**Kick-off: collapsible one-wheel fishing barrow**

Anglers often park several hundred metres from the water and carry boxes, a bed chair, rods and small tackle in several trips. We want a hand-pushed barrow that takes it all in one trip and then goes back into an ordinary car.

**Volume and cost:** 8,000 a year. The aim is a factory cost of 45 euros.

**What it carries**
- 60 kg in all. Some days this is a row of boxes 650 mm long, on others a folded bed chair 900 mm long. Neither may slide forward more than 120 mm.
- Up to 5 kg of rods, lengthwise above the load.
- 30 litres of small items, up to 10 kg, stored at least 100 mm clear of the ground.

**Use**
- It stands by itself while it is loaded, wherever the load lies on the bed.
- With 60 kg spread evenly over the bed, both hands together lift no more than 250 N.
- Mass at most 15 kg; width at most 650 mm, for gates and narrow paths.
- It packs without tools. The largest piece fits 1,000 x 650 x 250 mm.

**Loads**
- 250 N outward at the top of whatever holds the load at each side, 300 N forward at the front, and 250 N upward on each handle.
- Count the payload twice for kerbs and roots.

**Environment:** rain, mud and damp storage.

**Must fit**
- The pneumatic wheel that our dealers stock: 3.50-4, 250 mm across, 16 mm bore, 75 mm hub, rated 135 kg.
- A later two-wheel kit for beaches must go on the same frame without welding.

Processes and suppliers are open.

## Design

## What the brief loads hardest

The payload is 600 N and I allow 134 N for the barrow itself. Three cases size the frame:

- **Load far forward:** the wheel takes about 700 N, or 1,400 N when doubled for a kerb.
- **Load halfway between axle and hands:** the frame bends most.
- **Load far back:** the two legs share up to about 700 N.

## A bed that changes length

The bed has to hold a 650 mm row or a 900 mm chair with little free run. It also has to stand with either load anywhere on it, and still fit the car.

| Question | Chosen | Alternative | Why the alternative loses |
|---|---|---|---|
| Bed length | front hoop on sliding bars | fixed 900 mm bed | a 650 mm row could slide 250 mm; 120 is allowed |
| Axle position | 17 mm ahead of the bed frame | under the middle of the bed bars, 223 mm further back | a chair pushed forward on the long bed has its centre 72 mm ahead of the axle: 43 N m tips it, and its own weight returns only about 16 |
| Frame | welded steel tube | aluminium tube | the mass limit is met in steel, so the dearer tube and slower welding work against the 45 euros |
| Sliding joints | hand-knob clamps | spring buttons in holes | buttons give fixed steps and leave 1 mm of rattle |
| Side rails | folding | plug-in | two more loose pieces |

From the rod post to the hoop, the bed is 752 mm long closed and 1,002 mm long open.

## Tubes that slide in one another

I use square tube in 25, 22 and 19 mm. The 22 mm tube has 1 mm of total play in the 25 mm tube, which leaves room for powder coat. The square section stops rotation.

An M8 knob runs in a nut welded over a hole in the outer tube and presses the inner tube against the far wall. At 3 N m it presses with 3 / (0.2 x 0.008) = 1,875 N. With friction of 0.15 on two faces that holds about 560 N. The hoop's 300 N asks 150 N of each bar. The friction on coated tube is still to be tested.

Inner tubes have a 1.5 mm wall where a knob's tip bears. Most others have 1 mm.

The slide bars' knobs have 40 mm studs, which pass through a 10 mm slot under each bar and press on the inside of its top wall. At the full 250 mm stroke the slot's end meets the stud, with 103 mm still engaged; without it, a slackened bar could be pulled right out. The bars come out only when these knobs are unscrewed completely. At full stroke, 300 N at the top of the hoop puts 150 N x 309 mm / 520 mm³ = 89 MPa in each slotted bar.

## Getting the wheel's load into the frame

Two bent fork arms enter sockets under the inner bed bars, 140 mm deep. At 700 N on the wheel, each arm carries 350 N x 159 mm / 754 mm³ = 74 MPa at the socket's mouth, or 148 MPa doubled. The bend starts 0.4 mm outside the mouth, so a knock from the front drives the bend against the socket.

The bed bars pass the load to the front cross member. Each inner bar pushes up with 350 x 376 / 305 = 431 N, at 188 mm from the long member. That gives 108 MPa in a 1.5 mm wall, 216 doubled. A 1 mm wall would see 304 MPa, too near the steel's 355 at a welded joint.

A second pair of sockets stands 218 mm from the centre line for the two-wheel kit.

The long members are the most stressed. With the payload halfway along the 1,201 mm from axle to grips, each carries 300 x 1,201 / 4 = 90 N m, which is 127 MPa. Own weight adds about 16 MPa. Doubled, this is about 290 MPa, in plain tube between the welds.

## One knob for leg and handle

The legs and their brace form one welded frame. A stamped saddle on each leg straddles the long member from below. The leg knob's stud passes through saddle, long member and handle, so a handle cannot pull out in use even if its own clamp is slack. The legs lean back 8 degrees and rest against the rear cross member under load.

Each handle sits 105 mm deep. At 250 N it carries 250 x 464 / 754 = 154 MPa at the mouth.

## Rails and hoop that fold flat

Each side rail turns on two M8 bolts. Upright, the outer wall of each foot stands on its bracket. With 250 N at the top, that wall takes 125 x 235 / 10.5 = 2.8 kN on 18 mm², or 155 MPa. The rest of the foot is cut back at 30 degrees to swing clear. Folded inward, the rails leave about 24 mm between them, so much taller rails would collide.

The hoop's shoes rest on the slide bars when it is up, and a forward push presses them down. A bar joins the hoop's legs 15 mm above the bed; without it, a load under about 200 mm high and 490 mm wide could slip beneath the hoop once it was over the front tie. The hoop folds back 90 degrees above the folded rails. Its top dips in the middle to hold the rods; a V-shaped rest on a sliding post holds their other end.

## Storage in the rear bay

A cloth bag hangs between the middle and rear cross members. The middle one stands 305 mm behind the front one: 30 mm further back, it would leave the bag only 28 litres, and the 17 mm of depth to make that up would use the clearance that I keep for sag. Its flaps go round four tubes and close with hook-and-loop tape, so it comes off without tools. Two webbing straps run under its floor.

## Materials and processes at 8,000 a year

| Pieces | Material | Process | What it asks of the shape |
|---|---|---|---|
| Straight tubes | S355 | saw, drill where needed; the slide bars' slots are milled; all but the slide bars are MIG welded in jigs | straight or slanting cuts; vents in closed tubes |
| Rails, hoop, handles, fork arms | S355, all 22 mm | rotary-draw bending; all but the hoop are then drilled; rail feet milled | one 70 mm radius, so one die set |
| Rail brackets, hoop shoes, leg saddles | S235, 1.9 mm | progressive die | 2.3 mm inside radius, as the bends run along the grain |
| Feet | DC01, 1.9 mm | compound die | flat disc |
| Axle | C45 | saw, turn, drill, grind, zinc plate | plain bar, chamfered |
| Spacers | S235 tube | saw, zinc plate | square ends |
| Grips | TPE | injection moulding | blown off the core over low rings |
| Bag, straps | polyester cloth, webbing | cut and sewn | flat panels, seam allowances, bound edges |

The steel frame pieces are powder coated after welding, with the nut threads masked.

Bought parts are the wheel, eleven knobs, weld nuts, M8 bolts, washers and lock nuts, R-clips, tube plugs and hook-and-loop tape.

## Building it up

1. Weld the bed, leg frame, hoop and rod rest; coat them.
2. Insert the handles and push on the grips. Fit the leg frame, then its knobs through the handles.
3. Bolt on the side rails and set their friction with the lock nuts.
4. Bolt the hoop to the slide bars, slide them in, and clamp them with the long-studded knobs through their slots.
5. Insert the fork arms. Fit wheel, spacers, axle and clips.
6. Fit the rod rest and its arms.
7. Hang the sewn bag and close its flaps.

## Check against the brief

| Target | Verdict |
|---|---|
| Load slides 120 mm at most | Met: 752 - 650 = 102 mm for the 650 mm row, and the hoop closes up to the chair; the bar between the hoop's legs stops a low load |
| Stands wherever the load lies | **Missed:** lengthwise, the centre of either load stays at least 26 mm behind the axle; but one wheel and two legs make a triangle, so that far forward a load about 40 mm off the centre line tips the barrow sideways. Two props in the outer fork sockets must stand beside the wheel during loading and lift clear for wheeling. How they lift, what locks them under load and how they meet uneven ground must still be worked out, within the 1.3 kg left under the mass limit. The model below doesn't have the props, and they hold up its release |
| Lift 250 N | Met: 600 x 327 / 1,201 + 134 x 340 / 1,201 = 201 N; 227 N with the boxes against the rod post |
| Mass 15 kg | Met as drawn: 13.7 kg (tube 10.6, wheel 1.4, the rest 1.7); to be weighed again with the props and any cover for the rear bay, which must share the 1.3 kg left |
| Width 650 mm | Met: 591 mm over the feet |
| Largest packed piece | Met: about 865 x 565 x 190 mm, bag off, within 1,000 x 650 x 250 mm; no tools, as hand knobs free the loose pieces and the rails and hoop fold by hand |
| 30 litres | Met: 488 x 268 x 238 mm inside the cloth = 31.1 litres, less 0.3 that the cross member takes = 30.8 litres |
| Storage 100 mm clear | 117 mm empty; sag under 10 kg to be tested |
| Rods 5 kg | Carried by hoop and rest; hold on rough ground to be tested |
| Loads, payload doubled | Calculated stresses stay below yield: at most about 290 of 355 MPa, in the long members; welds and clamps to be tested |
| Stock wheel | It fits: hub and spacers take 75 + 2 x 20 = 115 of the 116 mm between the fork arms, and the axle is 15.93 mm in the 16 mm bore; 700 N static is well inside the 135 kg (1,324 N) rating; the 1,400 N that I allow for a kerb briefly exceeds it, to be tested; with only the payload doubled, as the brief asks, it is at most 1,200 + 134 x 861 / 1,201 = 1,296 N, or about 1,310 N with 1.3 kg of props near the axle, inside the rating |
| Two-wheel kit | Met for the frame: 218 - 69 - 22 = 127 mm between an inner and an outer arm takes the 75 mm hub and 88 mm tyre; the kit needs longer axles and wider spacing, and the props must come out for it |
| Rain and mud | To be tested; powder does not reach far inside the tubes, and the nut threads are masked, so both need wax or grease against rust, still to be chosen |
| 45 euros | Not costed; steel tube, one bending radius and shared stock sizes serve it, but prices for pieces, welding, coating and assembly must be added up before release |

Weak spots still open:

- The side rails fold through 97 degrees, past level, and come to rest on the bag's flap, which may wear there; it needs a patch, not in the model yet.
- The bed is an open frame. Between the slide bars there is no floor, so only a load that reaches well back onto the frame, like the chair, can use the extension. A box shorter than about 290 mm can drop into the rear bay. The 650 mm row may hold such boxes, so the bay needs a removable cover that bears them, unless the buyer rules them out; I have no answer on that yet.
- The leg knobs come right off for packing and can be lost; a cord must tie each to the leg frame, and isn't drawn yet.

design.py (build123d, millimetres) builds the pieces and their assembly, and ends with product, the parts list, where each made piece names the folder of its shop programs. Its other words: bodies: what moves as one, the first standing still; joins: how the copies of a body hold; joints: a tree, each at 0 in the pose drawn; after: joints that move first; holds_by: the pair that keeps a setting, or hand, or load; lifted: off the floor for this move; stops: copies that meet at the end of a range; rolls: how it runs on the floor; order: each copy with the way it comes from, and how far; show: about six seconds of the product at work; comes_out: pulls right out; along: threaded on before the wire is fixed; carries: the load of its use; yearly: how many are made in a year; spec: the ratings, loads, sizes and flows of such a product. Part 1 of 2:

FILE: design.py
"""Collapsible one-wheel fishing barrow: x forward, y to its left, z up."""
import math

from build123d import *


# Square steel tube: each size slides in the next. Sawn ends are tumbled or brushed free of burrs, and are drawn sharp
LARGE, TUBE, SMALL = 25, 22, 19
WALL, STRONG_WALL = 1, 1.5  # the stronger one wherever a knob's tip bears, and in the cross member that takes the wheel's load
CORNER = 2
PLAY = (LARGE - TUBE) / 2 - WALL  # a knob pushes the inner tube off centre by this much
BEND_R = 70
VENT = 3
BOLT_HOLE, STUD_HOLE = 8.5, 9  # for M8

# Bed
BED_LENGTH, BED_WIDTH, BED_TOP = 720, 540, 382
SIDE_Y = (BED_WIDTH - LARGE) / 2
INSIDE_Y = SIDE_Y - LARGE / 2
LONG_Z = BED_TOP - LARGE / 2
CROSS_TOP = BED_TOP - LARGE
CROSS_Z = CROSS_TOP - TUBE / 2
FRONT_X, MIDDLE_X, REAR_X = -54, -359, -674  # cross members
TIE_X = -12
BAR_LENGTH = FRONT_X - MIDDLE_X - TUBE
FORK_Y, OUTER_Y = 69, 218  # bed bars, with the sockets for one wheel and for two
SOCKET_X, SOCKET_LENGTH = -142, 148
SOCKET_Z = CROSS_TOP - TUBE - LARGE / 2
SOCKET_KNOB = 120  # behind the socket's mouth
SLIDE_KNOB_X, HANDLE_KNOB_X = -20, -708

# Stamped brackets
SHEET, SHEET_R = 1.9, 2.3  # the bends run along the strip's grain
BRACKET_PLAY = 0.8  # half of it is left after coating; the nut or knob draws the cheeks onto the tube's edge-on walls
BRACKET_CORNER = 3
PILOT = 6  # pilot and drain hole
RAIL_BRACKET_HEIGHT = 31
SADDLE_LENGTH, SADDLE_HEIGHT = 39, 26
SADDLE_HEEL = 15  # behind the knob's stud
SHOE_LENGTH = 92
SHOE_EAR = 11  # behind the bolt
SHOE_WEB = 11

# Side rails
RAIL_SPAN, RAIL_HEIGHT = 614, 235  # above the bolts
RAIL_X = FRONT_X - RAIL_SPAN / 2
RAIL_PIVOT = 19  # above the bed
RAIL_FOOT = RAIL_PIVOT - SHEET
RAIL_MITRE = 30  # the foot's outer wall stands square on the bracket; the rest is cut back to swing clear
RAIL_FOLD = 97  # folded, the rail lies on the bag's flap over the middle cross member

# Front hoop and slide bars
SLIDE_Z = LONG_Z + PLAY
SLIDE_LENGTH = 445
SLIDE_STROKE = 250
SLIDE_SLOT = 10  # under each bar: the knob's stud runs in it, and stops the bar at the end of its stroke
SLIDE_STUD_IN = WALL + 2 * PLAY + TUBE - STRONG_WALL  # the stud's tip bears on the inside of the bar's top wall
HOOP_BOLT_X, HOOP_X = 84, 150
SLIDE_END = HOOP_BOLT_X - SHOE_EAR + SHOE_LENGTH
SLIDE_HOME = SHOE_EAR - HOOP_BOLT_X
HOOP_Z = SLIDE_Z + TUBE / 2 + SHEET
HOOP_DIP, HOOP_SLOPE = 212, 23
HOOP_BAR = 25  # above the hoop's feet; it keeps a low load from slipping beneath the hoop

# Handles
HANDLE_IN, HANDLE_HOLE = 105, 10  # the leg knob's stud passes through this hole, so the handle can't pull out in use
HANDLE_OUT, HANDLE_RISE, HANDLE_ANGLE, HANDLE_END = 25, 244, 38, 174
GRIP_LENGTH, GRIP_WALL, GRIP_CORNER, GRIP_TIGHT = 98, 2, 5, 0.8  # the soft grip is stretched onto the tube
GRIP_RINGS, GRIP_RING_PITCH, GRIP_RING_WIDTH, GRIP_RING_HEIGHT = 5, 16, 4, 0.3  # inside, to hold it in the wet

# Legs
LEG_X, LEG_LEAN = -647, 8  # under load the leg leans on the rear cross member
FOOT_D = 76
BRACE_DOWN = 243

# Wheel and fork
WHEEL_D, TYRE_WIDTH, TYRE_ROUND = 250, 87, 36
TREAD, TREAD_BLOCKS, SHOULDER = 3, 30, 23
WALL_RIBS = (80, 94)  # radii of the rings on the tyre's sides
TREAD_ROWS = [(-40, 10, 0.6), (-27, 11, 0.7), (-13.5, 11, 0.8), (0, 11, 0.8), (13.5, 11, 0.8), (27, 11, 0.7), (40, 10, 0.6)]  # place, width, share of the pitch
CARCASS, TUBE_GAP, TUBE_SKIN, VALVE_D, VALVE_LENGTH = 7, 0.4, 1.5, 8, 40
BEAD_D, RIM_D, RIM_WIDTH = 100, 120, 54  # 4 inch rim
HUB_LENGTH, BEARING_D, BEARING_WIDTH, BORE = 75, 35, 12, 16
HUB_D, HUB_END = 40, 30
RIM_DISH = [(RIM_D / 2, RIM_WIDTH / 2), (RIM_D / 2, 34), (52, 34), (48, 27), (45, 4), (33, 4), (28, 12), (HUB_D / 2, 14)]  # from the lip inward
FORK_IN = 140
FORK_OUT, FORK_ANGLE, FORK_TIP = 40, 59, 24
FORK_Z = SOCKET_Z + PLAY
AXLE_D, AXLE_LENGTH, AXLE_CHAMFER = 15.93, 186, 1
AXLE_HOLE = 16.5
CLIP_HOLE, CLIP_WIRE, CLIP_LENGTH = 3.7, 3.2, 60  # R-clip DIN 11024
CLIP_Y = FORK_Y + TUBE / 2 + CLIP_WIRE + CLIP_HOLE / 2
SPACER_D, SPACER_WALL, SPACER_LENGTH = 20, 1.5, 20

# Rod rest
POST_SOCKET_X = REAR_X - (TUBE + LARGE) / 2
POST_SOCKET_LENGTH, POST_KNOB_DOWN = 70, 25
POST_TOP, POST_LENGTH = 745, 480
POST_DROP = 138  # lowered so far, the post stands on the leg brace
ARM_Z, ARM_ANGLE, ARM_LENGTH, ARM_GAP, ARM_KNOB = 727, 20, 200, 6, 22
STUB_LENGTH = 80

# Bought fittings
KNOB_D, KNOB_HEAD, KNOB_HUB_D, KNOB_HUB, KNOB_LOBES = 45, 12, 21, 9, 7
STUD_D, PITCH, ANCHOR_D, ANCHOR_LENGTH = 8, 1.25, 12, 14
STUD_LENGTH, LEG_STUD_LENGTH = 30, 40  # the slide knobs have the leg knobs' longer stud
WELD_NUT_HEIGHT = 8  # high nut UNI 5587 M8
BOLT_LENGTH, HEX_AF, BOLT_HEAD, NUT_HEIGHT, NUT_TOP = 40, 13, 5.3, 6.8, 9.2
WASHER_D, WASHER_BORE, WASHER_THICK = 16, 8.4, 1.6  # under the lock nuts
PLUG_HEAD, PLUG_DEPTH, PLUG_SKIN = 3, 11, 1.2
PLUG_RIBS, PLUG_RIB_PITCH, PLUG_RIB, PLUG_TIGHT = 4, 2.4, 0.9, 0.08  # the ribs as the tube's wall squeezes them

# Bag; its creases and sag are left off
CLOTH, HOLLOW_FOLD = 1, 3
BAG_FLOOR, BAG_REAR_X = 118, -620
TAPE_WIDTH, TAPE_THICK = 20, 2  # hook-and-loop tape, closed
BINDING, SEAM, SEAM_RELIEF = 10, 10, 4
BAG_RIM = CROSS_TOP - 6  # the walls end here, and the flaps go on
FLAP_HEM, FLAP_LAP = 285, 30  # lower edge of a flap, and how far it lies on the wall
END_FLAP_WIDTH, END_FLAP_HEM = 245, 305
FRONT_FLAPS = [(-201, -86), (-52, 52), (86, 201)]
YOKE_Y = 228  # the rear wall narrows to this at its top, so that the leg saddles pass
REAR_FLAPS = [(-YOKE_Y, -22), (22, YOKE_Y)]
SEAM_TAPE_LENGTH = 185
STRAP_Y, STRAP_WIDTH = 170, 25


def sin(degrees):
    return math.sin(math.radians(degrees))


def cos(degrees):
    return math.cos(math.radians(degrees))


def tan(degrees):
    return math.tan(math.radians(degrees))


LEG_TOP = CROSS_TOP - SHEET
LEG_LENGTH = (LEG_TOP - SHEET) / cos(LEG_LEAN)
FOOT_X = LEG_X - (LONG_Z - SHEET) * tan(LEG_LEAN)
LEG_STUD_IN = BED_LENGTH + LEG_X  # from the long member's rear end
BRACE_LENGTH = 2 * SIDE_Y - TUBE
FORK_DROP = FORK_Z - WHEEL_D / 2
FORK_REACH = FORK_OUT + FORK_DROP / tan(FORK_ANGLE)
AXLE_X = SOCKET_X + FORK_REACH

# Centre lines of the bent tubes, corner by corner
RAIL_PATH = [(-RAIL_SPAN / 2, -RAIL_FOOT), (-RAIL_SPAN / 2, RAIL_HEIGHT), (RAIL_SPAN / 2, RAIL_HEIGHT), (RAIL_SPAN / 2, -RAIL_FOOT)]
HOOP_PEAK = HOOP_DIP + SIDE_Y * tan(HOOP_SLOPE)
HOOP_PATH = [(-SIDE_Y, 0), (-SIDE_Y, HOOP_PEAK), (0, HOOP_DIP), (SIDE_Y, HOOP_PEAK), (SIDE_Y, 0)]
HANDLE_KNEE = -HANDLE_OUT - HANDLE_RISE / tan(HANDLE_ANGLE)
HANDLE_PATH = [(HANDLE_IN, 0), (-HANDLE_OUT, 0), (HANDLE_KNEE, HANDLE_RISE), (HANDLE_KNEE - HANDLE_END, HANDLE_RISE)]
FORK_PATH = [(-FORK_IN, 0), (FORK_OUT, 0), (FORK_REACH + FORK_TIP * cos(FORK_ANGLE), -FORK_DROP - FORK_TIP * sin(FORK_ANGLE))]

# Holes (x, d) in the straight tubes, from the tube's rear, upper or inner end
LONG_HOLES = [(BED_LENGTH + HANDLE_KNOB_X, STUD_HOLE), (BED_LENGTH + SLIDE_KNOB_X, STUD_HOLE)]
LEG_HOLES = [(LEG_STUD_IN, STUD_HOLE)]
TIE_HOLES = [(INSIDE_Y, VENT)]
BAR_HOLES = [(BAR_LENGTH - TUBE, VENT)]
BRACE_HOLES = [(BRACE_LENGTH / 2, VENT)]  # it faces the ground, and drains the brace
SOCKET_HOLES = [(SOCKET_LENGTH - SOCKET_KNOB, STUD_HOLE)]
POST_SOCKET_HOLES = [(POST_KNOB_DOWN, STUD_HOLE)]
SLIDE_HOLES = [(SLIDE_LENGTH - SLIDE_END + HOOP_BOLT_X, BOLT_HOLE)]
SLOT_FRONT = SLIDE_LENGTH - SLIDE_END + SLIDE_KNOB_X - SLIDE_HOME  # where the stud stands in the slot with the bar home
SLOT_LENGTH = SLIDE_STROKE - (SLIDE_SLOT - STUD_D) / 2  # between the centres of its round ends
ARM_HOLES = [(ARM_KNOB, STUD_HOLE)]

# Channels: the tube that each takes, its height and length, and where its bolt hole and pilot hole lie
RAIL_BRACKET = dict(tube=TUBE, height=RAIL_BRACKET_HEIGHT, length=LARGE, hole=(LARGE / 2, RAIL_PIVOT), pilot=LARGE / 2)
LEG_SADDLE = dict(tube=LARGE, height=SADDLE_HEIGHT, length=SADDLE_LENGTH, hole=(SADDLE_HEEL, SHEET + LARGE / 2), pilot=SADDLE_HEEL)
HOOP_SHOE = dict(tube=TUBE, height=SHEET + TUBE, length=SHOE_LENGTH, hole=(SHOE_EAR, SHEET + TUBE / 2), pilot=SHOE_EAR + HOOP_X - HOOP_BOLT_X)

# The bag's outer face, corner by corner: up a wall, round a tube, and down onto the tape
UNDER_CROSS = CROSS_TOP - TUBE - CORNER
FRONT_IN, FRONT_OUT = MIDDLE_X - TUBE / 2, MIDDLE_X + TUBE / 2
REAR_IN, REAR_OUT = REAR_X + TUBE / 2, REAR_X - TUBE / 2
BAG_FRONT_X = FRONT_OUT - TAPE_THICK
BAG_SHOULDER = FLAP_HEM + FLAP_LAP
REAR_WRAP = [(BAG_REAR_X - TAPE_THICK, FLAP_HEM), (BAG_REAR_X - TAPE_THICK, BAG_SHOULDER - TAPE_THICK), (REAR_OUT, UNDER_CROSS), (REAR_OUT, CROSS_TOP), (REAR_IN, CROSS_TOP)]
BAG_FLOOR_LINE = [(BAG_REAR_X, BAG_FLOOR), (BAG_FRONT_X, BAG_FLOOR)]
BAG_WALLS = [(REAR_IN, UNDER_CROSS), (BAG_REAR_X, BAG_SHOULDER), *BAG_FLOOR_LINE, (BAG_FRONT_X, BAG_SHOULDER), (FRONT_IN, UNDER_CROSS)]
FRONT_WRAP = [(FRONT_IN, CROSS_TOP), (FRONT_OUT, CROSS_TOP), (FRONT_OUT, FLAP_HEM)]
END_WRAP = [(0, BED_TOP), (LARGE, BED_TOP), (LARGE, CROSS_TOP - CORNER), (TAPE_THICK, END_FLAP_HEM + FLAP_LAP), (TAPE_THICK, END_FLAP_HEM)]
REAR_ROOT = [(REAR_IN, BAG_RIM), (REAR_IN, BAG_RIM - BINDING)]
FRONT_ROOT = [(FRONT_IN, BAG_RIM - BINDING), (FRONT_IN, BAG_RIM)]
BAG_PATH = REAR_WRAP + BAG_WALLS + FRONT_WRAP
REAR_PATH = REAR_WRAP + REAR_ROOT[1:]
FRONT_PATH = FRONT_ROOT[:1] + FRONT_WRAP
END_PATH = [(0, BAG_RIM - BINDING)] + END_WRAP
STRAP_PATH = [(BAG_REAR_X, FLAP_HEM), *BAG_FLOOR_LINE, (BAG_FRONT_X, FLAP_HEM)]


def bound(flaps, path, hem, root=None, half=INSIDE_Y):
    # Binding runs up the flaps' sides, across their hems and along the rim between them; on one face only
    runs = [run for a, b in flaps for run in ((path, a, a + BINDING), (path, b - BINDING, b), (hem, a, b))]
    edges = [-half, *[y for a, b in flaps for y in (a + BINDING, b - BINDING)], half]
    return runs + [(root, a, b) for a, b in zip(edges[::2], edges[1::2]) if root]


# Each cloth piece is made of runs: a stretch of its path, and from where to where across it
BODY_RUNS = [([(BAG_REAR_X, BAG_SHOULDER - SEAM_RELIEF)] + BAG_WALLS[2:] + FRONT_ROOT[1:], -INSIDE_Y, INSIDE_Y),
             (REAR_ROOT[:1] + BAG_WALLS[:2] + [(BAG_REAR_X, FLAP_HEM)], -YOKE_Y, YOKE_Y),
             *[(REAR_PATH, *flap) for flap in REAR_FLAPS], *[(FRONT_PATH, *flap) for flap in FRONT_FLAPS]]
REAR_BINDING_RUNS = bound(REAR_FLAPS, REAR_PATH, [REAR_WRAP[0], (BAG_REAR_X - TAPE_THICK, FLAP_HEM + BINDING)], REAR_ROOT, YOKE_Y)
FRONT_BINDING_RUNS = bound(FRONT_FLAPS, FRONT_PATH, [(FRONT_OUT, FLAP_HEM + BINDING), FRONT_WRAP[-1]], FRONT_ROOT)
END_BINDING_RUNS = bound([(-END_FLAP_WIDTH / 2, END_FLAP_WIDTH / 2)], END_PATH, [(TAPE_THICK, END_FLAP_HEM + BINDING), END_WRAP[-1]])
STRAP_RUNS = [(STRAP_PATH, -STRAP_WIDTH / 2, STRAP_WIDTH / 2)]

END_FLAP_X = FRONT_IN - 2 * CLOTH - END_FLAP_WIDTH / 2
SEAM_INSET = CLOTH + CORNER
SEAM_CORNERS = [(BAG_REAR_X + SEAM_INSET, BAG_SHOULDER), (BAG_REAR_X + SEAM_INSET, BAG_FLOOR + SEAM_INSET),
                (BAG_FRONT_X - SEAM_INSET, BAG_FLOOR + SEAM_INSET), (BAG_FRONT_X - SEAM_INSET, BAG_SHOULDER)]
END_OUTLINE = SEAM_CORNERS + [(FRONT_IN - 2 * CLOTH, UNDER_CROSS), (FRONT_IN - 2 * CLOTH, BAG_RIM), (BAG_REAR_X + SEAM_INSET, BAG_RIM)]
SEAM_PATH = [(-SEAM_INSET, 0), (CORNER, 0), (CORNER, -SEAM)]

BOTTOM = (Align.CENTER, Align.CENTER, Align.MIN)
TOP = (Align.CENTER, Align.CENTER, Align.MAX)


def tube_section(size, wall=WALL):
    with BuildSketch() as section:
        RectangleRounded(size, size, CORNER)
        RectangleRounded(size - 2 * wall, size - 2 * wall, CORNER - wall, mode=Mode.SUBTRACT)
    return section.sketch


def straight_tube(size, length, wall=WALL, under=(), across=(), bevels=(0, 0)):
    """Along x from 0; its ends may be cut aslant; holes (x, d) in its bottom wall and across both sides."""
    with BuildPart() as tube:
        with BuildSketch(Plane.YZ.offset(-size)):
            add(tube_section(size, wall))
        extrude(amount=length + 2 * size)
        for x, bevel, keep in zip((0, length), bevels, (Keep.TOP, Keep.BOTTOM)):
            split(bisect_by=Plane((x, 0, 0), z_dir=(cos(bevel), 0, -sin(bevel))), keep=keep)
        for x, d in under:
            with Locations((x, 0, 0)):
                Cylinder(d / 2, size, align=TOP, mode=Mode.SUBTRACT)
        for x, d in across:
            with Locations(Plane.XZ * Pos(x, 0)):
                Hole(d / 2)
    return tube.part


def bent_tube(corners, wall=WALL):
    """Bent in the xz plane."""
    with BuildPart() as tube:
        with BuildLine(Plane.XZ) as path:
            FilletPolyline(corners, radius=BEND_R)
        with BuildSketch(Plane(path.line @ 0, x_dir=(0, 1, 0), z_dir=path.line % 0)):
            add(tube_section(TUBE, wall))
        sweep(path=path.line)
    return tube.part


def channel(tube, height, length, hole, pilot):
    """A U of sheet that takes the tube: along x from 0, its back on z = 0, with a bolt hole through both cheeks."""
    inside = tube + BRACKET_PLAY
    with BuildPart() as u:
        with BuildSketch(Plane.YZ):
            RectangleRounded(inside + 2 * SHEET, 2 * height, SHEET_R + SHEET, align=(Align.CENTER, Align.MIN))
            with Locations((0, SHEET)):
                RectangleRounded(inside, 2 * height, SHEET_R, align=(Align.CENTER, Align.MIN), mode=Mode.SUBTRACT)
        extrude(amount=length)
        split(bisect_by=Plane.XY.offset(height), keep=Keep.BOTTOM)
        fillet(u.edges().filter_by(Axis.Y).group_by(Axis.Z)[-1], BRACKET_CORNER)
        with Locations(Plane.XZ * Pos(*hole)):
            Hole(BOLT_HOLE / 2)
        with Locations((pilot, 0, 0)):
            Hole(PILOT / 2)
    return u.part


def fold_line(corners):
    """Cloth turns right round a tube's corner, and left in a softer fold."""
    points = [Vector(corner) for corner in corners]
    radii = [HOLLOW_FOLD if (b - a).cross(c - b).Z > 0 else CORNER for a, b, c in zip(points, points[1:], points[2:])]
    with BuildLine() as fold:
        FilletPolyline(corners, radius=radii) if radii else Line(corners)
    return fold.wire()


def cloth_section(corners, layer=0):
    """Layer 0 lies on the left of the fold line, layer 1 on top of that, layer -1 on its right."""
    line, side = fold_line(corners), Side.LEFT if layer >= 0 else Side.RIGHT
    with BuildSketch() as section:
        add(Face(line.offset_2d(max(layer + 1, 1) * CLOTH, side=side)))
        if layer > 0:
            add(Face(line.offset_2d(layer * CLOTH, side=side)), mode=Mode.SUBTRACT)
    return section.sketch


def folded_cloth(runs, layer=0):
    """Folded in the xz plane, with its width along y."""
    with BuildPart() as cloth:
        for corners, start, end in runs:
            with BuildSketch(Plane.XZ.offset(-end)):
                add(cloth_section(corners, layer))
            extrude(amount=end - start)
    return cloth.part


def make_long_member():
    return straight_tube(LARGE, BED_LENGTH, under=LONG_HOLES, across=LEG_HOLES)


def make_cross_member():
    return straight_tube(TUBE, BED_WIDTH)


def make_front_cross_member():
    return straight_tube(TUBE, BED_WIDTH, STRONG_WALL)


def make_front_tie():
    return straight_tube(TUBE, 2 * INSIDE_Y, under=TIE_HOLES)


def make_bed_bar():
    return straight_tube(TUBE, BAR_LENGTH, under=BAR_HOLES)


def make_fork_socket():
    return straight_tube(LARGE, SOCKET_LENGTH, under=SOCKET_HOLES)


def make_post_socket():
    return straight_tube(LARGE, POST_SOCKET_LENGTH, under=POST_SOCKET_HOLES)


def make_slide_bar():
    with BuildPart() as bar:
        add(straight_tube(TUBE, SLIDE_LENGTH, STRONG_WALL, across=SLIDE_HOLES))
        with BuildSketch(Plane.XY.offset(-TUBE)):
            with Locations((SLOT_FRONT - SLOT_LENGTH / 2, 0)):
                SlotCenterToCenter(SLOT_LENGTH, SLIDE_SLOT)
        extrude(amount=TUBE, mode=Mode.SUBTRACT)
    return bar.part


def make_leg():
    return straight_tube(TUBE, LEG_LENGTH, bevels=(-LEG_LEAN, -LEG_LEAN))


def make_leg_brace():
    return straight_tube(TUBE, BRACE_LENGTH, under=BRACE_HOLES)


def make_hoop_bar():
    """Sawn and drilled like the leg brace."""
    return make_leg_brace()


def make_rest_post():
    return straight_tube(TUBE, POST_LENGTH, STRONG_WALL)


def make_rest_stub():
    return straight_tube(SMALL, STUB_LENGTH, STRONG_WALL, bevels=(ARM_ANGLE, 0))


def make_rest_arm():
    return straight_tube(TUBE, ARM_LENGTH, under=ARM_HOLES)

def make_side_rail():
    with BuildPart() as rail:
        add(bent_tube(RAIL_PATH))
        split(bisect_by=Plane((0, WALL - TUBE / 2, -RAIL_FOOT), z_dir=(0, -sin(RAIL_MITRE), cos(RAIL_MITRE))))
        with BuildSketch(Plane.XZ):  # the foot's corners clear the bracket's bends
            with Locations((-RAIL_SPAN / 2, -RAIL_FOOT), (RAIL_SPAN / 2, -RAIL_FOOT)):
                for side in SIDES:
                    heel = side * (TUBE / 2 - CORNER)
                    Polygon(*[(heel, 0), (heel + side * TUBE, 0), (heel + side * TUBE, TUBE * tan(RAIL_MITRE))][::side], align=None)
        extrude(amount=TUBE, both=True, mode=Mode.SUBTRACT)
        with Locations(Plane.YZ):
            Hole(BOLT_HOLE / 2)
    return rail.part


def make_front_hoop():
    return bent_tube(HOOP_PATH)


def make_handle():
    with BuildPart() as handle:
        add(bent_tube(HANDLE_PATH, STRONG_WALL))
        with Locations(Plane.XZ * Pos(LEG_STUD_IN, 0)):
            Hole(HANDLE_HOLE / 2)
    return handle.part


def make_fork_arm():
    with BuildPart() as arm:
        add(bent_tube(FORK_PATH, STRONG_WALL))
        with Locations(Plane.XZ * Pos(FORK_REACH, -FORK_DROP)):
            Hole(AXLE_HOLE / 2)
    return arm.part


def make_rail_bracket():
    return channel(**RAIL_BRACKET)


def make_leg_saddle():
    return channel(**LEG_SADDLE)


def make_hoop_shoe():
    with BuildPart() as shoe:
        add(channel(**HOOP_SHOE))
        Box(SHOE_EAR + SHOE_WEB, 2 * TUBE, SHEET + SHEET_R, align=(Align.MIN, Align.CENTER, Align.MIN), mode=Mode.SUBTRACT)
    return shoe.part


def make_foot():
    with BuildPart() as foot:
        Cylinder(FOOT_D / 2, SHEET, align=BOTTOM)
        Hole(PILOT / 2)
    return foot.part

def make_axle():
    with BuildPart() as axle:
        Cylinder(AXLE_D / 2, AXLE_LENGTH)
        chamfer(axle.edges().filter_by(GeomType.CIRCLE), AXLE_CHAMFER)
        with Locations(Plane.YZ * Pos(0, -CLIP_Y), Plane.YZ * Pos(0, CLIP_Y)):
            Hole(CLIP_HOLE / 2)
    return axle.part


def make_spacer():
    with BuildPart() as spacer:
        Cylinder(SPACER_D / 2, SPACER_LENGTH)
        Hole(SPACER_D / 2 - SPACER_WALL)
    return spacer.part


def grip_bore():
    bore = TUBE - GRIP_TIGHT
    with BuildPart() as core:
        with BuildSketch():
            RectangleRounded(bore, bore, CORNER - GRIP_TIGHT / 2)
        extrude(amount=GRIP_LENGTH - GRIP_WALL)
        for n in range(1, GRIP_RINGS + 1):
            with BuildSketch(Plane.XY.offset(n * GRIP_RING_PITCH)):
                Rectangle(TUBE, TUBE)
                RectangleRounded(bore - 2 * GRIP_RING_HEIGHT, bore - 2 * GRIP_RING_HEIGHT, CORNER - GRIP_TIGHT / 2 - GRIP_RING_HEIGHT, mode=Mode.SUBTRACT)
            extrude(amount=GRIP_RING_WIDTH / 2, both=True, mode=Mode.SUBTRACT)
    return core.part


def make_grip():
    """Its mouth on z = 0."""
    with BuildPart() as grip:
        with BuildSketch():
            RectangleRounded(TUBE + 2 * GRIP_WALL, TUBE + 2 * GRIP_WALL, GRIP_CORNER)
        extrude(amount=GRIP_LENGTH)
        fillet(grip.edges().group_by(Axis.Z)[-1], 1.5 * GRIP_WALL)
        add(grip_bore(), mode=Mode.SUBTRACT)
    return grip.part


def make_bag_body():
    """Rear flaps, rear wall, floor, front wall and front flaps in one panel."""
    return folded_cloth(BODY_RUNS)


def make_left_bag_end():
    with BuildPart() as end:
        with BuildSketch(Plane.XZ):
            Polygon(*END_OUTLINE, align=None)
        extrude(amount=CLOTH)
        with BuildSketch(Plane.YZ.offset(END_FLAP_X)):
            add(cloth_section(END_PATH))
        extrude(amount=END_FLAP_WIDTH / 2, both=True)
        corners = [Vector(x, 0, z) for x, z in SEAM_CORNERS]
        for a, b in zip(corners, corners[1:]):
            with BuildSketch(Plane((a + b) / 2, x_dir=Vector(0, 1, 0).cross(b - a), z_dir=b - a)):
                add(cloth_section(SEAM_PATH, layer=-1))
            extrude(amount=(b - a).length / 2 - SEAM_RELIEF, both=True)
    return end.part


def make_right_bag_end():
    return mirror(make_left_bag_end(), about=Plane.XZ)


def make_front_binding():
    return folded_cloth(FRONT_BINDING_RUNS, layer=1)


def make_rear_binding():
    return folded_cloth(REAR_BINDING_RUNS, layer=1)


def make_end_binding():
    return folded_cloth(END_BINDING_RUNS, layer=1)


def make_strap():
    return folded_cloth(STRAP_RUNS, layer=-1)


def make_seam_tape():
    with BuildPart() as tape:
        Box(SEAM_TAPE_LENGTH, SEAM - CORNER, CLOTH, align=BOTTOM)
    return tape.part


# Bought parts

def make_hook_tape(length):
    with BuildPart() as tape:
        Box(TAPE_WIDTH, length, TAPE_THICK, align=BOTTOM)
    return tape.part


def tyre_section(inset):
    with BuildSketch() as section:
        with Locations(((WHEEL_D + BEAD_D) / 4, 0)):
            RectangleRounded((WHEEL_D - BEAD_D) / 2 - 2 * inset, TYRE_WIDTH + 2 * (TREAD - inset), TYRE_ROUND - inset)
    return section.sketch


def tread_block(z, width, arc):
    with BuildPart() as block:
        with BuildSketch(Plane.XZ):
            add(tyre_section(0))
            add(tyre_section(TREAD + 1), mode=Mode.SUBTRACT)
            with Locations((WHEEL_D / 2, z)):
                Rectangle(2 * SHOULDER, width, mode=Mode.INTERSECT)
        revolve(axis=Axis.Z, revolution_arc=arc)
    return block.part


def make_tyre():
    pitch = 360 / TREAD_BLOCKS
    with BuildPart() as tyre:
        with BuildSketch(Plane.XZ):
            add(tyre_section(TREAD))
            with Locations((BEAD_D / 2, 0)):
                Rectangle(RIM_D - BEAD_D, RIM_WIDTH, align=(Align.MIN, Align.CENTER))  # beads
                Rectangle(2 * (RIM_D - BEAD_D), RIM_WIDTH - 2 * CARCASS, mode=Mode.SUBTRACT)
            with Locations((BEAD_D / 2, RIM_WIDTH), (BEAD_D / 2, -RIM_WIDTH)):
                Rectangle(RIM_D - BEAD_D, RIM_WIDTH, mode=Mode.SUBTRACT)  # room for the rim's flanges
            with Locations(*[(r, 0) for r in WALL_RIBS]):
                Rectangle(2, TYRE_WIDTH + 1)
            add(tyre_section(CARCASS), mode=Mode.SUBTRACT)
        revolve(axis=Axis.Z)
        for row, (z, width, share) in enumerate(TREAD_ROWS):
            with PolarLocations(0, TREAD_BLOCKS, start_angle=pitch * ((row + 1) % 2 - share) / 2):
                add(tread_block(z, width, share * pitch))
    return tyre.part


VALVE = Pos(BEAD_D / 2 + CARCASS + 3, 0, 2) * Rot(0, -45, 0)


def make_inner_tube():
    with BuildPart() as tube:
        with BuildSketch(Plane.XZ):
            add(tyre_section(CARCASS + TUBE_GAP))
        revolve(axis=Axis.Z)
        with Locations(VALVE):
            Cylinder(VALVE_D / 2, VALVE_LENGTH, align=BOTTOM)
        with BuildSketch(Plane.XZ):
            add(tyre_section(CARCASS + TUBE_GAP + TUBE_SKIN))
        revolve(axis=Axis.Z, mode=Mode.SUBTRACT)
    return tube.part


def make_rim():
    with BuildPart() as rim:
        with BuildSketch(Plane.XZ):
            with BuildLine():
                FilletPolyline(RIM_DISH, radius=3.5)
                Polyline(RIM_DISH[-1], (HUB_D / 2, HUB_END), (BEARING_D / 2, HUB_END), (BEARING_D / 2, 0), (BEAD_D / 2, 0), (BEAD_D / 2, RIM_WIDTH / 2), RIM_DISH[0])
            make_face()
            mirror(about=Plane.XZ)
        revolve(axis=Axis.Z)
        with Locations(VALVE):
            Cylinder(VALVE_D / 2, VALVE_LENGTH, align=BOTTOM, mode=Mode.SUBTRACT)
    return rim.part


def make_bearings():
    """Both bearings, with the distance tube between their inner rings."""
    with BuildPart() as bearings:
        with Locations(*[(0, 0, side * (HUB_LENGTH - BEARING_WIDTH - 2) / 2) for side in SIDES]):
            Cylinder(BEARING_D / 2, BEARING_WIDTH)
        chamfer(bearings.edges().filter_by(GeomType.CIRCLE), 1)
        Cylinder(SPACER_D / 2 + 1, HUB_LENGTH)
        Hole(BORE / 2)
    return bearings.part


def make_r_clip():
    """The axle runs along z; the straight leg lies on x."""
    grip, loop, bend = (AXLE_D + CLIP_WIRE) / 2 + 0.05, 2.4 * CLIP_WIRE, 2 * CLIP_WIRE
    y = 3.2 * CLIP_WIRE
    x = math.sqrt((grip + bend) ** 2 - y ** 2)
    back = -x - math.sqrt((bend + loop) ** 2 - (y - loop) ** 2)
    f, g = loop / (loop + bend), grip / (grip + bend)
    tip = CLIP_LENGTH + back - loop - CLIP_WIRE / 2
    with BuildPart() as clip:
        with BuildLine() as wire:
            Line((tip, 0), (back, 0))
            a = TangentArc((back, 0), (back + f * (-x - back), loop + f * (y - loop)), tangent=(-1, 0))
            b = TangentArc(a @ 1, (-g * x, g * y), tangent=a % 1)
            c = TangentArc(b @ 1, (g * x, g * y), tangent=b % 1)
            TangentArc(c @ 1, (x + 0.77 * bend, y - 0.64 * bend), tangent=c % 1)
        with BuildSketch(Plane((tip, 0, 0), z_dir=(-1, 0, 0))):
            Circle(CLIP_WIRE / 2)
        sweep(path=wire.line)
    return clip.part


def make_knob():
    """The hub's face on z = 0."""
    with BuildPart() as knob:
        with BuildSketch(Plane.XY.offset(KNOB_HUB)) as star:
            Circle(KNOB_D / 2)
            with PolarLocations(0.56 * KNOB_D, KNOB_LOBES):
                Circle(0.14 * KNOB_D, mode=Mode.SUBTRACT)
            fillet(star.vertices(), 2.5)
        extrude(amount=KNOB_HEAD)
        fillet(knob.edges().group_by(Axis.Z)[-1], 2)
        Cylinder(KNOB_HUB_D / 2, KNOB_HUB, align=BOTTOM)
        Cylinder(ANCHOR_D / 2, ANCHOR_LENGTH, align=BOTTOM, mode=Mode.SUBTRACT)
    return knob.part


def make_stud(length):
    with BuildPart() as stud:
        Cylinder(ANCHOR_D / 2, ANCHOR_LENGTH, align=BOTTOM)
        Cylinder(STUD_D / 2, length, align=TOP)
        chamfer(stud.edges().sort_by(Axis.Z)[0], 0.6)
    return stud.part


def hexagon(across_flats, height):
    with BuildPart() as prism:
        with BuildSketch():
            RegularPolygon(across_flats / 2, 6, major_radius=False)
        extrude(amount=height)
        Cone(across_flats / 2 + height * tan(60), across_flats / 2, height, align=BOTTOM, mode=Mode.INTERSECT)
    return prism.part


def make_weld_nut():
    with BuildPart() as nut:
        add(hexagon(HEX_AF, WELD_NUT_HEIGHT))
        Hole(STUD_D / 2)
    return nut.part


def make_bolt():
    with BuildPart() as bolt:
        add(hexagon(HEX_AF, BOLT_HEAD))
        Cylinder(STUD_D / 2, BOLT_LENGTH, align=TOP)
    return bolt.part


def make_lock_nut():
    with BuildPart() as nut:
        add(hexagon(HEX_AF, NUT_HEIGHT))
        Cylinder(HEX_AF / 2 - 0.5, NUT_TOP, align=BOTTOM)
        Hole(STUD_D / 2)
    return nut.part


def make_washer():
    with BuildPart() as washer:
        Cylinder(WASHER_D / 2, WASHER_THICK, align=BOTTOM)
        Hole(WASHER_BORE / 2)
    return washer.part


def make_plug(wall):
    """The tube's end on z = 0."""
    ribs = TUBE - 2 * wall + PLUG_TIGHT
    sleeve = TUBE - 2 * (wall + PLUG_SKIN)
    with BuildPart() as plug:
        with BuildSketch():
            RectangleRounded(TUBE, TUBE, CORNER)
        extrude(amount=PLUG_HEAD)
        fillet(plug.edges().group_by(Axis.Z)[-1], 1)
        Box(sleeve, sleeve, PLUG_DEPTH, align=TOP)
        with BuildSketch(*[Plane.XY.offset(-n * PLUG_RIB_PITCH) for n in range(1, PLUG_RIBS + 1)]):
            RectangleRounded(ribs, ribs, CORNER - wall + PLUG_TIGHT)
        extrude(amount=PLUG_RIB)
        Box(sleeve - 2 * PLUG_SKIN, sleeve - 2 * PLUG_SKIN, PLUG_DEPTH, align=TOP, mode=Mode.SUBTRACT)
    return plug.part


# Places; of each pair, copy 1 is on the right (-y)
SIDES = (-1, 1)
BAR_YS = (-OUTER_Y, -FORK_Y, FORK_Y, OUTER_Y)
ALONG_Y, DOWNWARD, FLIP = Rot(0, 0, 90), Rot(0, 90, 0), Rot(180, 0, 0)
FACE_FRONT, FACE_REAR = Rot(0, 90, 0), Rot(0, -90, 0)
CHEEK = (TUBE + BRACKET_PLAY) / 2 + SHEET
SADDLE_CHEEK = (LARGE + BRACKET_PLAY) / 2 + SHEET
POST_X = POST_SOCKET_X + PLAY


def face_side(side):
    return Rot(-90 * side, 0, 0)


RAIL_FEET = [Pos(RAIL_X + end * RAIL_SPAN / 2, side * SIDE_Y, BED_TOP) for side in SIDES for end in SIDES]
HOOP_PIVOTS = [Pos(HOOP_BOLT_X, side * SIDE_Y, SLIDE_Z) for side in SIDES]
HANDLES = [Pos(-BED_LENGTH, side * SIDE_Y, SLIDE_Z) for side in SIDES]
LEGS = Pos(LEG_X - (LONG_Z - LEG_TOP) * tan(LEG_LEAN), 0, LEG_TOP) * Rot(0, 90 + LEG_LEAN, 0)
STUBS = [Pos(POST_X, side * TUBE / 2, ARM_Z) * Rot(0, 0, 90 * side) * Rot(0, -ARM_ANGLE, 0) for side in SIDES]
ARMS = [stub * Pos(ARM_GAP, 0, -PLAY) for stub in STUBS]
HUB = Pos(AXLE_X, 0, WHEEL_D / 2) * Rot(0, FORK_ANGLE, 0)
WHEEL = Pos(AXLE_X, 0, WHEEL_D / 2) * Rot(0, 90, 0) * face_side(1)

# Seats of the weld nuts, z pointing out of the tube
SEATS = {
    "slide": [Pos(SLIDE_KNOB_X, side * SIDE_Y, CROSS_TOP) * FLIP for side in SIDES],
    "handle": [Pos(HANDLE_KNOB_X, side * SIDE_Y, CROSS_TOP) * FLIP for side in SIDES],
    "fork": [Pos(SOCKET_X - SOCKET_KNOB, side * FORK_Y, SOCKET_Z - LARGE / 2) * FLIP for side in SIDES],
    "post": [Pos(POST_SOCKET_X - LARGE / 2, 0, CROSS_TOP - POST_KNOB_DOWN) * FACE_REAR],
    "arm": [arm * Pos(ARM_KNOB, 0, -TUBE / 2) * FLIP for arm in ARMS],
}
CLAMP_SEATS = [seat for seats in SEATS.values() for seat in seats]
LEG_SEATS = [Pos(LEG_X, side * (SIDE_Y - SADDLE_CHEEK), LONG_Z) * face_side(-side) for side in SIDES]
SPARE_SEATS = [Pos(SOCKET_X - SOCKET_KNOB, side * OUTER_Y, SOCKET_Z - LARGE / 2) * FLIP for side in SIDES]
SLIDE_KNOBS = [seat * Pos(0, 0, LEG_STUD_LENGTH - SLIDE_STUD_IN) for seat in SEATS["slide"]]
KNOBS = SLIDE_KNOBS + [seat * Pos(0, 0, STUD_LENGTH - WALL - 2 * PLAY) for seat in CLAMP_SEATS[2:]]
LEG_KNOBS = [Pos(LEG_X, side * (SIDE_Y + SADDLE_CHEEK), LONG_Z) * face_side(side) for side in SIDES]
PIVOTS = [foot * Pos(0, 0, RAIL_PIVOT) * FACE_FRONT for foot in RAIL_FEET] + [pivot * face_side(-1) for pivot in HOOP_PIVOTS]
PLUGS = [*[Pos(SLIDE_END, side * SIDE_Y, SLIDE_Z) * FACE_FRONT for side in SIDES], Pos(POST_X, 0, POST_TOP)]
ARM_PLUGS = [arm * Pos(ARM_LENGTH, 0, 0) * FACE_FRONT for arm in ARMS]


def on_walls(z, inset):
    """Places at height z on the bag's rear and front wall: z points out of the bag."""
    return [Pos(BAG_REAR_X + inset, 0, z) * FACE_REAR, Pos(BAG_FRONT_X - inset, 0, z) * FACE_FRONT]


if __name__ == "__main__":
    long_member, cross_member, bed_bar, fork_socket = make_long_member(), make_cross_member(), make_bed_bar(), make_fork_socket()
    rail_bracket, side_rail, slide_bar, hoop_shoe = make_rail_bracket(), make_side_rail(), make_slide_bar(), make_hoop_shoe()
    handle, grip, leg, leg_saddle, foot = make_handle(), make_grip(), make_leg(), make_leg_saddle(), make_foot()
    fork_arm, spacer, r_clip, rest_stub, rest_arm = make_fork_arm(), make_spacer(), make_r_clip(), make_rest_stub(), make_rest_arm()
    knob, stud, weld_nut, bolt, lock_nut = make_knob(), make_stud(STUD_LENGTH), make_weld_nut(), make_bolt(), make_lock_nut()
    washer, plug, arm_plug = make_washer(), make_plug(STRONG_WALL), make_plug(WALL)
    leg_stud, end_binding, strap, seam_tape = make_stud(LEG_STUD_LENGTH), make_end_binding(), make_strap(), make_seam_tape()
    long_tape, short_tape = make_hook_tape(2 * INSIDE_Y), make_hook_tape(END_FLAP_WIDTH)
    assembly = Compound(children=[
        *[Pos(-BED_LENGTH, side * SIDE_Y, LONG_Z) * long_member for side in SIDES],  # Long member
        *[Pos(x, -BED_WIDTH / 2, CROSS_Z) * ALONG_Y * cross_member for x in (MIDDLE_X, REAR_X)],  # Cross member
        Pos(FRONT_X, -BED_WIDTH / 2, CROSS_Z) * ALONG_Y * make_front_cross_member(),  # Front cross member-1
        Pos(TIE_X, -INSIDE_Y, BED_TOP - TUBE / 2) * ALONG_Y * make_front_tie(),  # Front tie-1
        *[Pos(FRONT_OUT, y, CROSS_Z) * bed_bar for y in BAR_YS],  # Bed bar
        *[Pos(SOCKET_X - SOCKET_LENGTH, y, SOCKET_Z) * fork_socket for y in BAR_YS],  # Fork socket
        Pos(POST_SOCKET_X, 0, CROSS_TOP) * DOWNWARD * make_post_socket(),  # Post socket-1

        *[place * ALONG_Y * Pos(-LARGE / 2, 0, 0) * rail_bracket for place in RAIL_FEET],  # Rail bracket
        *[seat * weld_nut for seat in CLAMP_SEATS + LEG_SEATS + SPARE_SEATS],  # Weld nut
        *[Pos(RAIL_X, side * SIDE_Y, BED_TOP + RAIL_PIVOT) * Rot(0, 0, 90 + 90 * side) * side_rail for side in SIDES],  # Side rail
        *[Pos(SLIDE_END - SLIDE_LENGTH, side * SIDE_Y, SLIDE_Z) * slide_bar for side in SIDES],  # Slide bar
        *[pivot * Pos(-SHOE_EAR, 0, HOOP_Z - SLIDE_Z) * FLIP * hoop_shoe for pivot in HOOP_PIVOTS],  # Hoop shoe
        Pos(HOOP_X, 0, HOOP_Z) * ALONG_Y * make_front_hoop(),  # Front hoop-1
        Pos(HOOP_X, -BRACE_LENGTH / 2, HOOP_Z + HOOP_BAR) * ALONG_Y * make_hoop_bar(),  # Hoop bar-1
        *[pivot * Pos(0, 0, CHEEK) * bolt for pivot in PIVOTS],  # Pivot bolt
        *[pivot * FLIP * Pos(0, 0, CHEEK) * washer for pivot in PIVOTS],  # Washer
        *[pivot * FLIP * Pos(0, 0, CHEEK + WASHER_THICK) * lock_nut for pivot in PIVOTS],  # Lock nut
        *[place * handle for place in HANDLES],  # Handle
        *[place * Pos(HANDLE_KNEE - HANDLE_END + GRIP_LENGTH - GRIP_WALL, 0, HANDLE_RISE) * FACE_REAR * grip for place in HANDLES],  # Grip
        *[Pos(LEG_X - SADDLE_HEEL, side * SIDE_Y, LEG_TOP) * leg_saddle for side in SIDES],  # Leg saddle
        *[LEGS * Pos(0, side * SIDE_Y, 0) * leg for side in SIDES],  # Leg
        LEGS * Pos(BRACE_DOWN, -BRACE_LENGTH / 2, 0) * ALONG_Y * Rot(-90, 0, 0) * make_leg_brace(),  # Leg brace-1
        *[Pos(FOOT_X, side * SIDE_Y, 0) * foot for side in SIDES],  # Foot
        *[Pos(SOCKET_X, side * FORK_Y, FORK_Z) * fork_arm for side in SIDES],  # Fork arm
        HUB * face_side(1) * make_axle(),  # Axle-1
        *[HUB * Pos(0, side * (HUB_LENGTH + SPACER_LENGTH) / 2, 0) * face_side(1) * spacer for side in SIDES],  # Spacer
        *[HUB * Pos(0, side * CLIP_Y, 0) * face_side(1) * r_clip for side in SIDES],  # R-clip
        WHEEL * make_bearings(),  # Wheel bearings-1
        WHEEL * make_rim(),  # Wheel rim-1
        WHEEL * make_tyre(),  # Tyre-1
        WHEEL * make_inner_tube(),  # Inner tube-1
        Pos(POST_X, 0, POST_TOP) * DOWNWARD * make_rest_post(),  # Rest post-1
        *[place * rest_stub for place in STUBS],  # Rest stub
        *[place * rest_arm for place in ARMS],  # Rest arm
        *[place * plug for place in PLUGS],  # Tube plug
        *[place * arm_plug for place in ARM_PLUGS],  # Arm plug
        *[place * knob for place in KNOBS[2:]],  # Star knob
        *[place * stud for place in KNOBS[2:]],  # Knob stud
        *[place * knob for place in SLIDE_KNOBS],  # Slide knob
        *[place * leg_stud for place in SLIDE_KNOBS],  # Slide knob stud
        *[place * knob for place in LEG_KNOBS],  # Leg knob
        *[place * leg_stud for place in LEG_KNOBS],  # Leg knob stud
        make_bag_body(),  # Bag body-1
        Pos(0, -INSIDE_Y, 0) * make_right_bag_end(),  # Right bag end-1
        Pos(0, INSIDE_Y, 0) * make_left_bag_end(),  # Left bag end-1
        make_rear_binding(),  # Rear binding-1
        make_front_binding(),  # Front binding-1
        *[Pos(END_FLAP_X, side * INSIDE_Y, 0) * Rot(0, 0, 90 * side) * end_binding for side in SIDES],  # End binding
        *[Pos(0, side * STRAP_Y, 0) * strap for side in SIDES],  # Strap

        *[Pos(0, side * (INSIDE_Y - (SEAM + CORNER) / 2), 0) * wall * seam_tape for side in SIDES for wall in on_walls((BAG_FLOOR + BAG_SHOULDER + SEAM_INSET) / 2, 3 * CLOTH)],  # Seam tape
        *[wall * long_tape for wall in on_walls(FLAP_HEM + TAPE_WIDTH / 2, 0)],  # Long hook tape
        *[Pos(END_FLAP_X, side * INSIDE_Y, END_FLAP_HEM + TAPE_WIDTH / 2) * face_side(side) * ALONG_Y * short_tape for side in SIDES],  # Short hook tape
    ])


def made(name, material, finish):
    return {"folder": name.lower().replace(" ", "_"), "material": material, "finish": finish}


def star_knob(head, stud, length):
    unit = f"star knob {KNOB_D}, M8x{length} stud"
    return {head: {"bought": unit, "material": "PP", "finish": "black plastic", "grams": 13},
            stud: {"bought": unit, "material": "zinc steel", "finish": "zinc steel", "grams": 18,
                   "threads": [{"male": True, "d": STUD_D, "pitch": PITCH, "from": [0, 0, 0], "to": [0, 0, -length]}]}}


def copies(name, *numbers):
    return [f"{name}-{n}" for n in numbers]


def knobs(*numbers):
    # 1 and 2 are the slide knobs, with the longer studs
    return [copy for n in numbers for copy in ((f"Slide knob-{n}", f"Slide knob stud-{n}") if n < 3 else (f"Star knob-{n - 2}", f"Knob stud-{n - 2}"))]


def put(pieces, way=(0, 0, 1), travel=40):
    return {"put": [pieces] if isinstance(pieces, str) else pieces, "from": list(way), "travel": travel}


def outward(place):
    return list(place.z_axis.direction)


GREEN = "#04705f paint"
TUBES = ["Long member", "Cross member", "Front cross member", "Front tie", "Bed bar", "Fork socket", "Post socket", "Slide bar", "Leg", "Leg brace",
         "Rest post", "Rest stub", "Rest arm", "Side rail", "Front hoop", "Hoop bar", "Handle", "Fork arm"]
WHEEL_UNIT = "pneumatic wheel 3.50-4, 250 x 88, bore 16, 135 kg"
PIECES = {
    **{name: made(name, "structural steel S355", GREEN) for name in TUBES},
    **{name: made(name, "mild steel S235", GREEN) for name in ("Rail bracket", "Hoop shoe", "Leg saddle")},
    "Foot": made("Foot", "steel DC01", GREEN),
    "Axle": made("Axle", "steel C45", "zinc steel"),
    "Spacer": made("Spacer", "mild steel S235", "zinc steel"),
    "Grip": made("Grip", "TPE", "black rubber"),
    **{name: made(name, "fabric", "#33957c fabric") for name in ("Bag body", "Left bag end", "Right bag end")},
    **{name: made(name, "fabric", "black fabric") for name in ("Rear binding", "Front binding", "End binding", "Strap", "Seam tape")},
    "Long hook tape": {"bought": "hook-and-loop tape 20 x 490, sew-on", "material": "fabric", "finish": "black fabric", "grams": 8},
    "Short hook tape": {"bought": "hook-and-loop tape 20 x 245, sew-on", "material": "fabric", "finish": "black fabric", "grams": 4},
    "Wheel rim": {"bought": WHEEL_UNIT, "material": "mild steel S235", "finish": "#d5141f paint", "grams": 480},
    "Wheel bearings": {"bought": WHEEL_UNIT, "material": "bearing steel", "finish": "steel", "grams": 125},
    "Tyre": {"bought": WHEEL_UNIT, "material": "rubber", "finish": "black rubber", "grams": 650},
    "Inner tube": {"bought": WHEEL_UNIT, "material": "butyl rubber", "finish": "black rubber", "grams": 150, "flexible": True},
    "R-clip": {"bought": "R-clip 3.2 mm, for 12 to 16 mm pin, DIN11024, zinc-plated", "material": "spring steel", "finish": "zinc steel", "grams": 9, "flexible": True},
    **star_knob("Star knob", "Knob stud", STUD_LENGTH),
    **star_knob("Leg knob", "Leg knob stud", LEG_STUD_LENGTH),
    **star_knob("Slide knob", "Slide knob stud", LEG_STUD_LENGTH),
    "Weld nut": {"bought": "high nut M8, UNI 5587, unplated, for welding", "material": "mild steel S235", "finish": GREEN, "grams": 6,
                 "threads": [{"male": False, "d": STUD_D, "pitch": PITCH, "from": [0, 0, 0], "to": [0, 0, WELD_NUT_HEIGHT]}]},
    "Pivot bolt": {"bought": f"ISO4017 M8x{BOLT_LENGTH}"},
    "Lock nut": {"bought": "ISO7040 M8"},
    "Washer": {"bought": "ISO7089 M8"},
    **{name: {"bought": "ribbed tube end plug for tube 22 x 22 x 1-2", "material": "polyethylene", "finish": "black plastic", "grams": 2} for name in ("Tube plug", "Arm plug")},
}
UP, DOWN, FORWARD, BACK = (0, 0, 1), (0, 0, -1), (1, 0, 0), (-1, 0, 0)
BOTH = (1, 2)
HANDS = [(1, -1, "right"), (2, 1, "left")]
NUT_CARRIERS = [*copies("Long member", 1, 2, 1, 2), *copies("Fork socket", 2, 3), "Post socket-1", *copies("Rest arm", 1, 2),
                *copies("Leg saddle", 1, 2), *copies("Fork socket", 1, 4)]
BAG_ENDS = ["Right bag end-1", "Left bag end-1"]

# MIG welds; the nuts are welded all round over their holes, and their threads are masked for coating
WELDS = [
    *[(f"Long member-{n}", other) for n in BOTH for other in [*copies("Cross member", 1, 2), "Front cross member-1", "Front tie-1", *copies("Rail bracket", 2 * n - 1, 2 * n)]],
    *[(f"Bed bar-{n}", other) for n in range(1, 5) for other in ("Cross member-1", "Front cross member-1", f"Fork socket-{n}")],
    ("Post socket-1", "Cross member-2"),
    *[(f"Weld nut-{n}", carrier) for n, carrier in enumerate(NUT_CARRIERS, 1)],
    *[(f"Leg-{n}", other) for n in BOTH for other in (f"Leg saddle-{n}", "Leg brace-1", f"Foot-{n}")],
    *[(f"Hoop shoe-{n}", "Front hoop-1") for n in BOTH],
    ("Hoop bar-1", "Front hoop-1"),
    *[(f"Rest stub-{n}", "Rest post-1") for n in BOTH],
]
PRESSED = [("Tube plug-3", "Rest post-1"),
           *[(f"{soft}-{n}", f"{tube}-{n}") for soft, tube in (("Tube plug", "Slide bar"), ("Arm plug", "Rest arm"), ("Grip", "Handle")) for n in BOTH]]
SEWN = [*[("Bag body-1", other) for other in [*BAG_ENDS, "Rear binding-1", "Front binding-1", *copies("Strap", 1, 2), *copies("Long hook tape", 1, 2)]],
        *[(end, other) for n, end in zip(BOTH, BAG_ENDS) for other in [f"End binding-{n}", f"Short hook tape-{n}", *copies("Seam tape", 2 * n - 1, 2 * n)]]]
SCREWED = {"right slide knob": 1, "left slide knob": 2, "right handle knob": 3, "left handle knob": 4, "right fork knob": 5, "left fork knob": 6,
           "post knob": 7, "right arm knob": 8, "left arm knob": 9}
KNOB_BODIES = {8: "right arm", 9: "left arm"}
SLACK = 360  # one turn frees a clamp
KNOB_OFF = 360 * (WELD_NUT_HEIGHT + WALL + 2 * PLAY) / PITCH
SLIDE_KNOB_OFF = 360 * (WELD_NUT_HEIGHT + SLIDE_STUD_IN) / PITCH
LEG_KNOB_OFF = 360 * LEG_STUD_LENGTH / PITCH  # out of its nut the stud is drawn straight out, without turning


def nut_on(n):
    return put(f"Weld nut-{n}", outward((CLAMP_SEATS + LEG_SEATS + SPARE_SEATS)[n - 1]), 15)


def screw_in(*numbers):
    return [put(knobs(n), outward(KNOBS[n - 1]), STUD_LENGTH + 5) for n in numbers]


def bolt_up(*numbers):
    return [step for n in numbers for step in (put(f"Pivot bolt-{n}", outward(PIVOTS[n - 1]), BOLT_LENGTH + 5),
                                               *[put(f"{name}-{n}", outward(PIVOTS[n - 1] * FLIP), 20) for name in ("Washer", "Lock nut")])]


def plug_in(n):
    return put(f"Tube plug-{n}", outward(PLUGS[n - 1]), 15)


product = {
    "name": "Collapsible fishing barrow",
    "yearly": 8000,
    "pieces": PIECES,
    "bodies": {
        "frame": ["Long member-1"],
        "fork": [*copies("Fork arm", 1, 2), "Axle-1", *copies("Spacer", 1, 2), *copies("R-clip", 1, 2), "Wheel bearings-1"],
        "wheel": ["Wheel rim-1", "Tyre-1", "Inner tube-1"],
        "legs": [*copies("Leg", 1, 2), *copies("Leg saddle", 1, 2), "Leg brace-1", *copies("Foot", 1, 2), *copies("Weld nut", 10, 11)],
        "right rail": ["Side rail-1"],
        "left rail": ["Side rail-2"],
        "slides": [*copies("Slide bar", 1, 2), *copies("Tube plug", 1, 2), *copies("Pivot bolt", 5, 6), *copies("Washer", 5, 6), *copies("Lock nut", 5, 6)],
        "hoop": ["Front hoop-1", "Hoop bar-1", *copies("Hoop shoe", 1, 2)],
        "right handle": ["Handle-1", "Grip-1"],
        "left handle": ["Handle-2", "Grip-2"],
        "rest": ["Rest post-1", *copies("Rest stub", 1, 2), "Tube plug-3"],
        "right arm": ["Rest arm-1", "Weld nut-8", "Arm plug-1"],
        "left arm": ["Rest arm-2", "Weld nut-9", "Arm plug-2"],
        **{name: knobs(n) for name, n in SCREWED.items()},
        **{f"{hand} leg knob": [f"Leg knob-{n}", f"Leg knob stud-{n}"] for n, side, hand in HANDS},
    },
    "joins": [[*pair, how] for pairs, how in ((WELDS, "weld"), (PRESSED, "press"), (SEWN, "sew")) for pair in pairs],
    "joints": [
        {"name": "fork", "type": "slide", "on": "frame", "moves": "fork", "at": [SOCKET_X, 0, FORK_Z], "axis": FORWARD, "range": [0, FORK_IN],
         "comes_out": True, "lifted": True, "after": {"right fork knob": SLACK, "left fork knob": SLACK}, "holds_by": ["Knob stud-3", "Fork arm-1"]},
        {"name": "wheel", "type": "hinge", "on": "fork", "moves": "wheel", "at": list(HUB.position), "axis": [0, 1, 0]},
        {"name": "legs", "type": "slide", "on": "frame", "moves": "legs", "at": [LEG_X, 0, LONG_Z], "axis": DOWN, "range": [0, BED_TOP - BAG_FLOOR],
         "comes_out": True, "lifted": True, "after": {"right leg knob": LEG_KNOB_OFF, "left leg knob": LEG_KNOB_OFF}, "holds_by": ["Leg knob stud-1", "Long member-1"]},
        # The lock nuts set the friction that holds the rails and the hoop where they are put
        *[{"name": f"{hand} rail", "type": "hinge", "on": "frame", "moves": f"{hand} rail", "at": [RAIL_X, side * SIDE_Y, BED_TOP + RAIL_PIVOT], "axis": [side, 0, 0],
           "range": [0, RAIL_FOLD], "holds_by": [f"Rail bracket-{2 * n}", f"Side rail-{n}"]} for n, side, hand in HANDS],
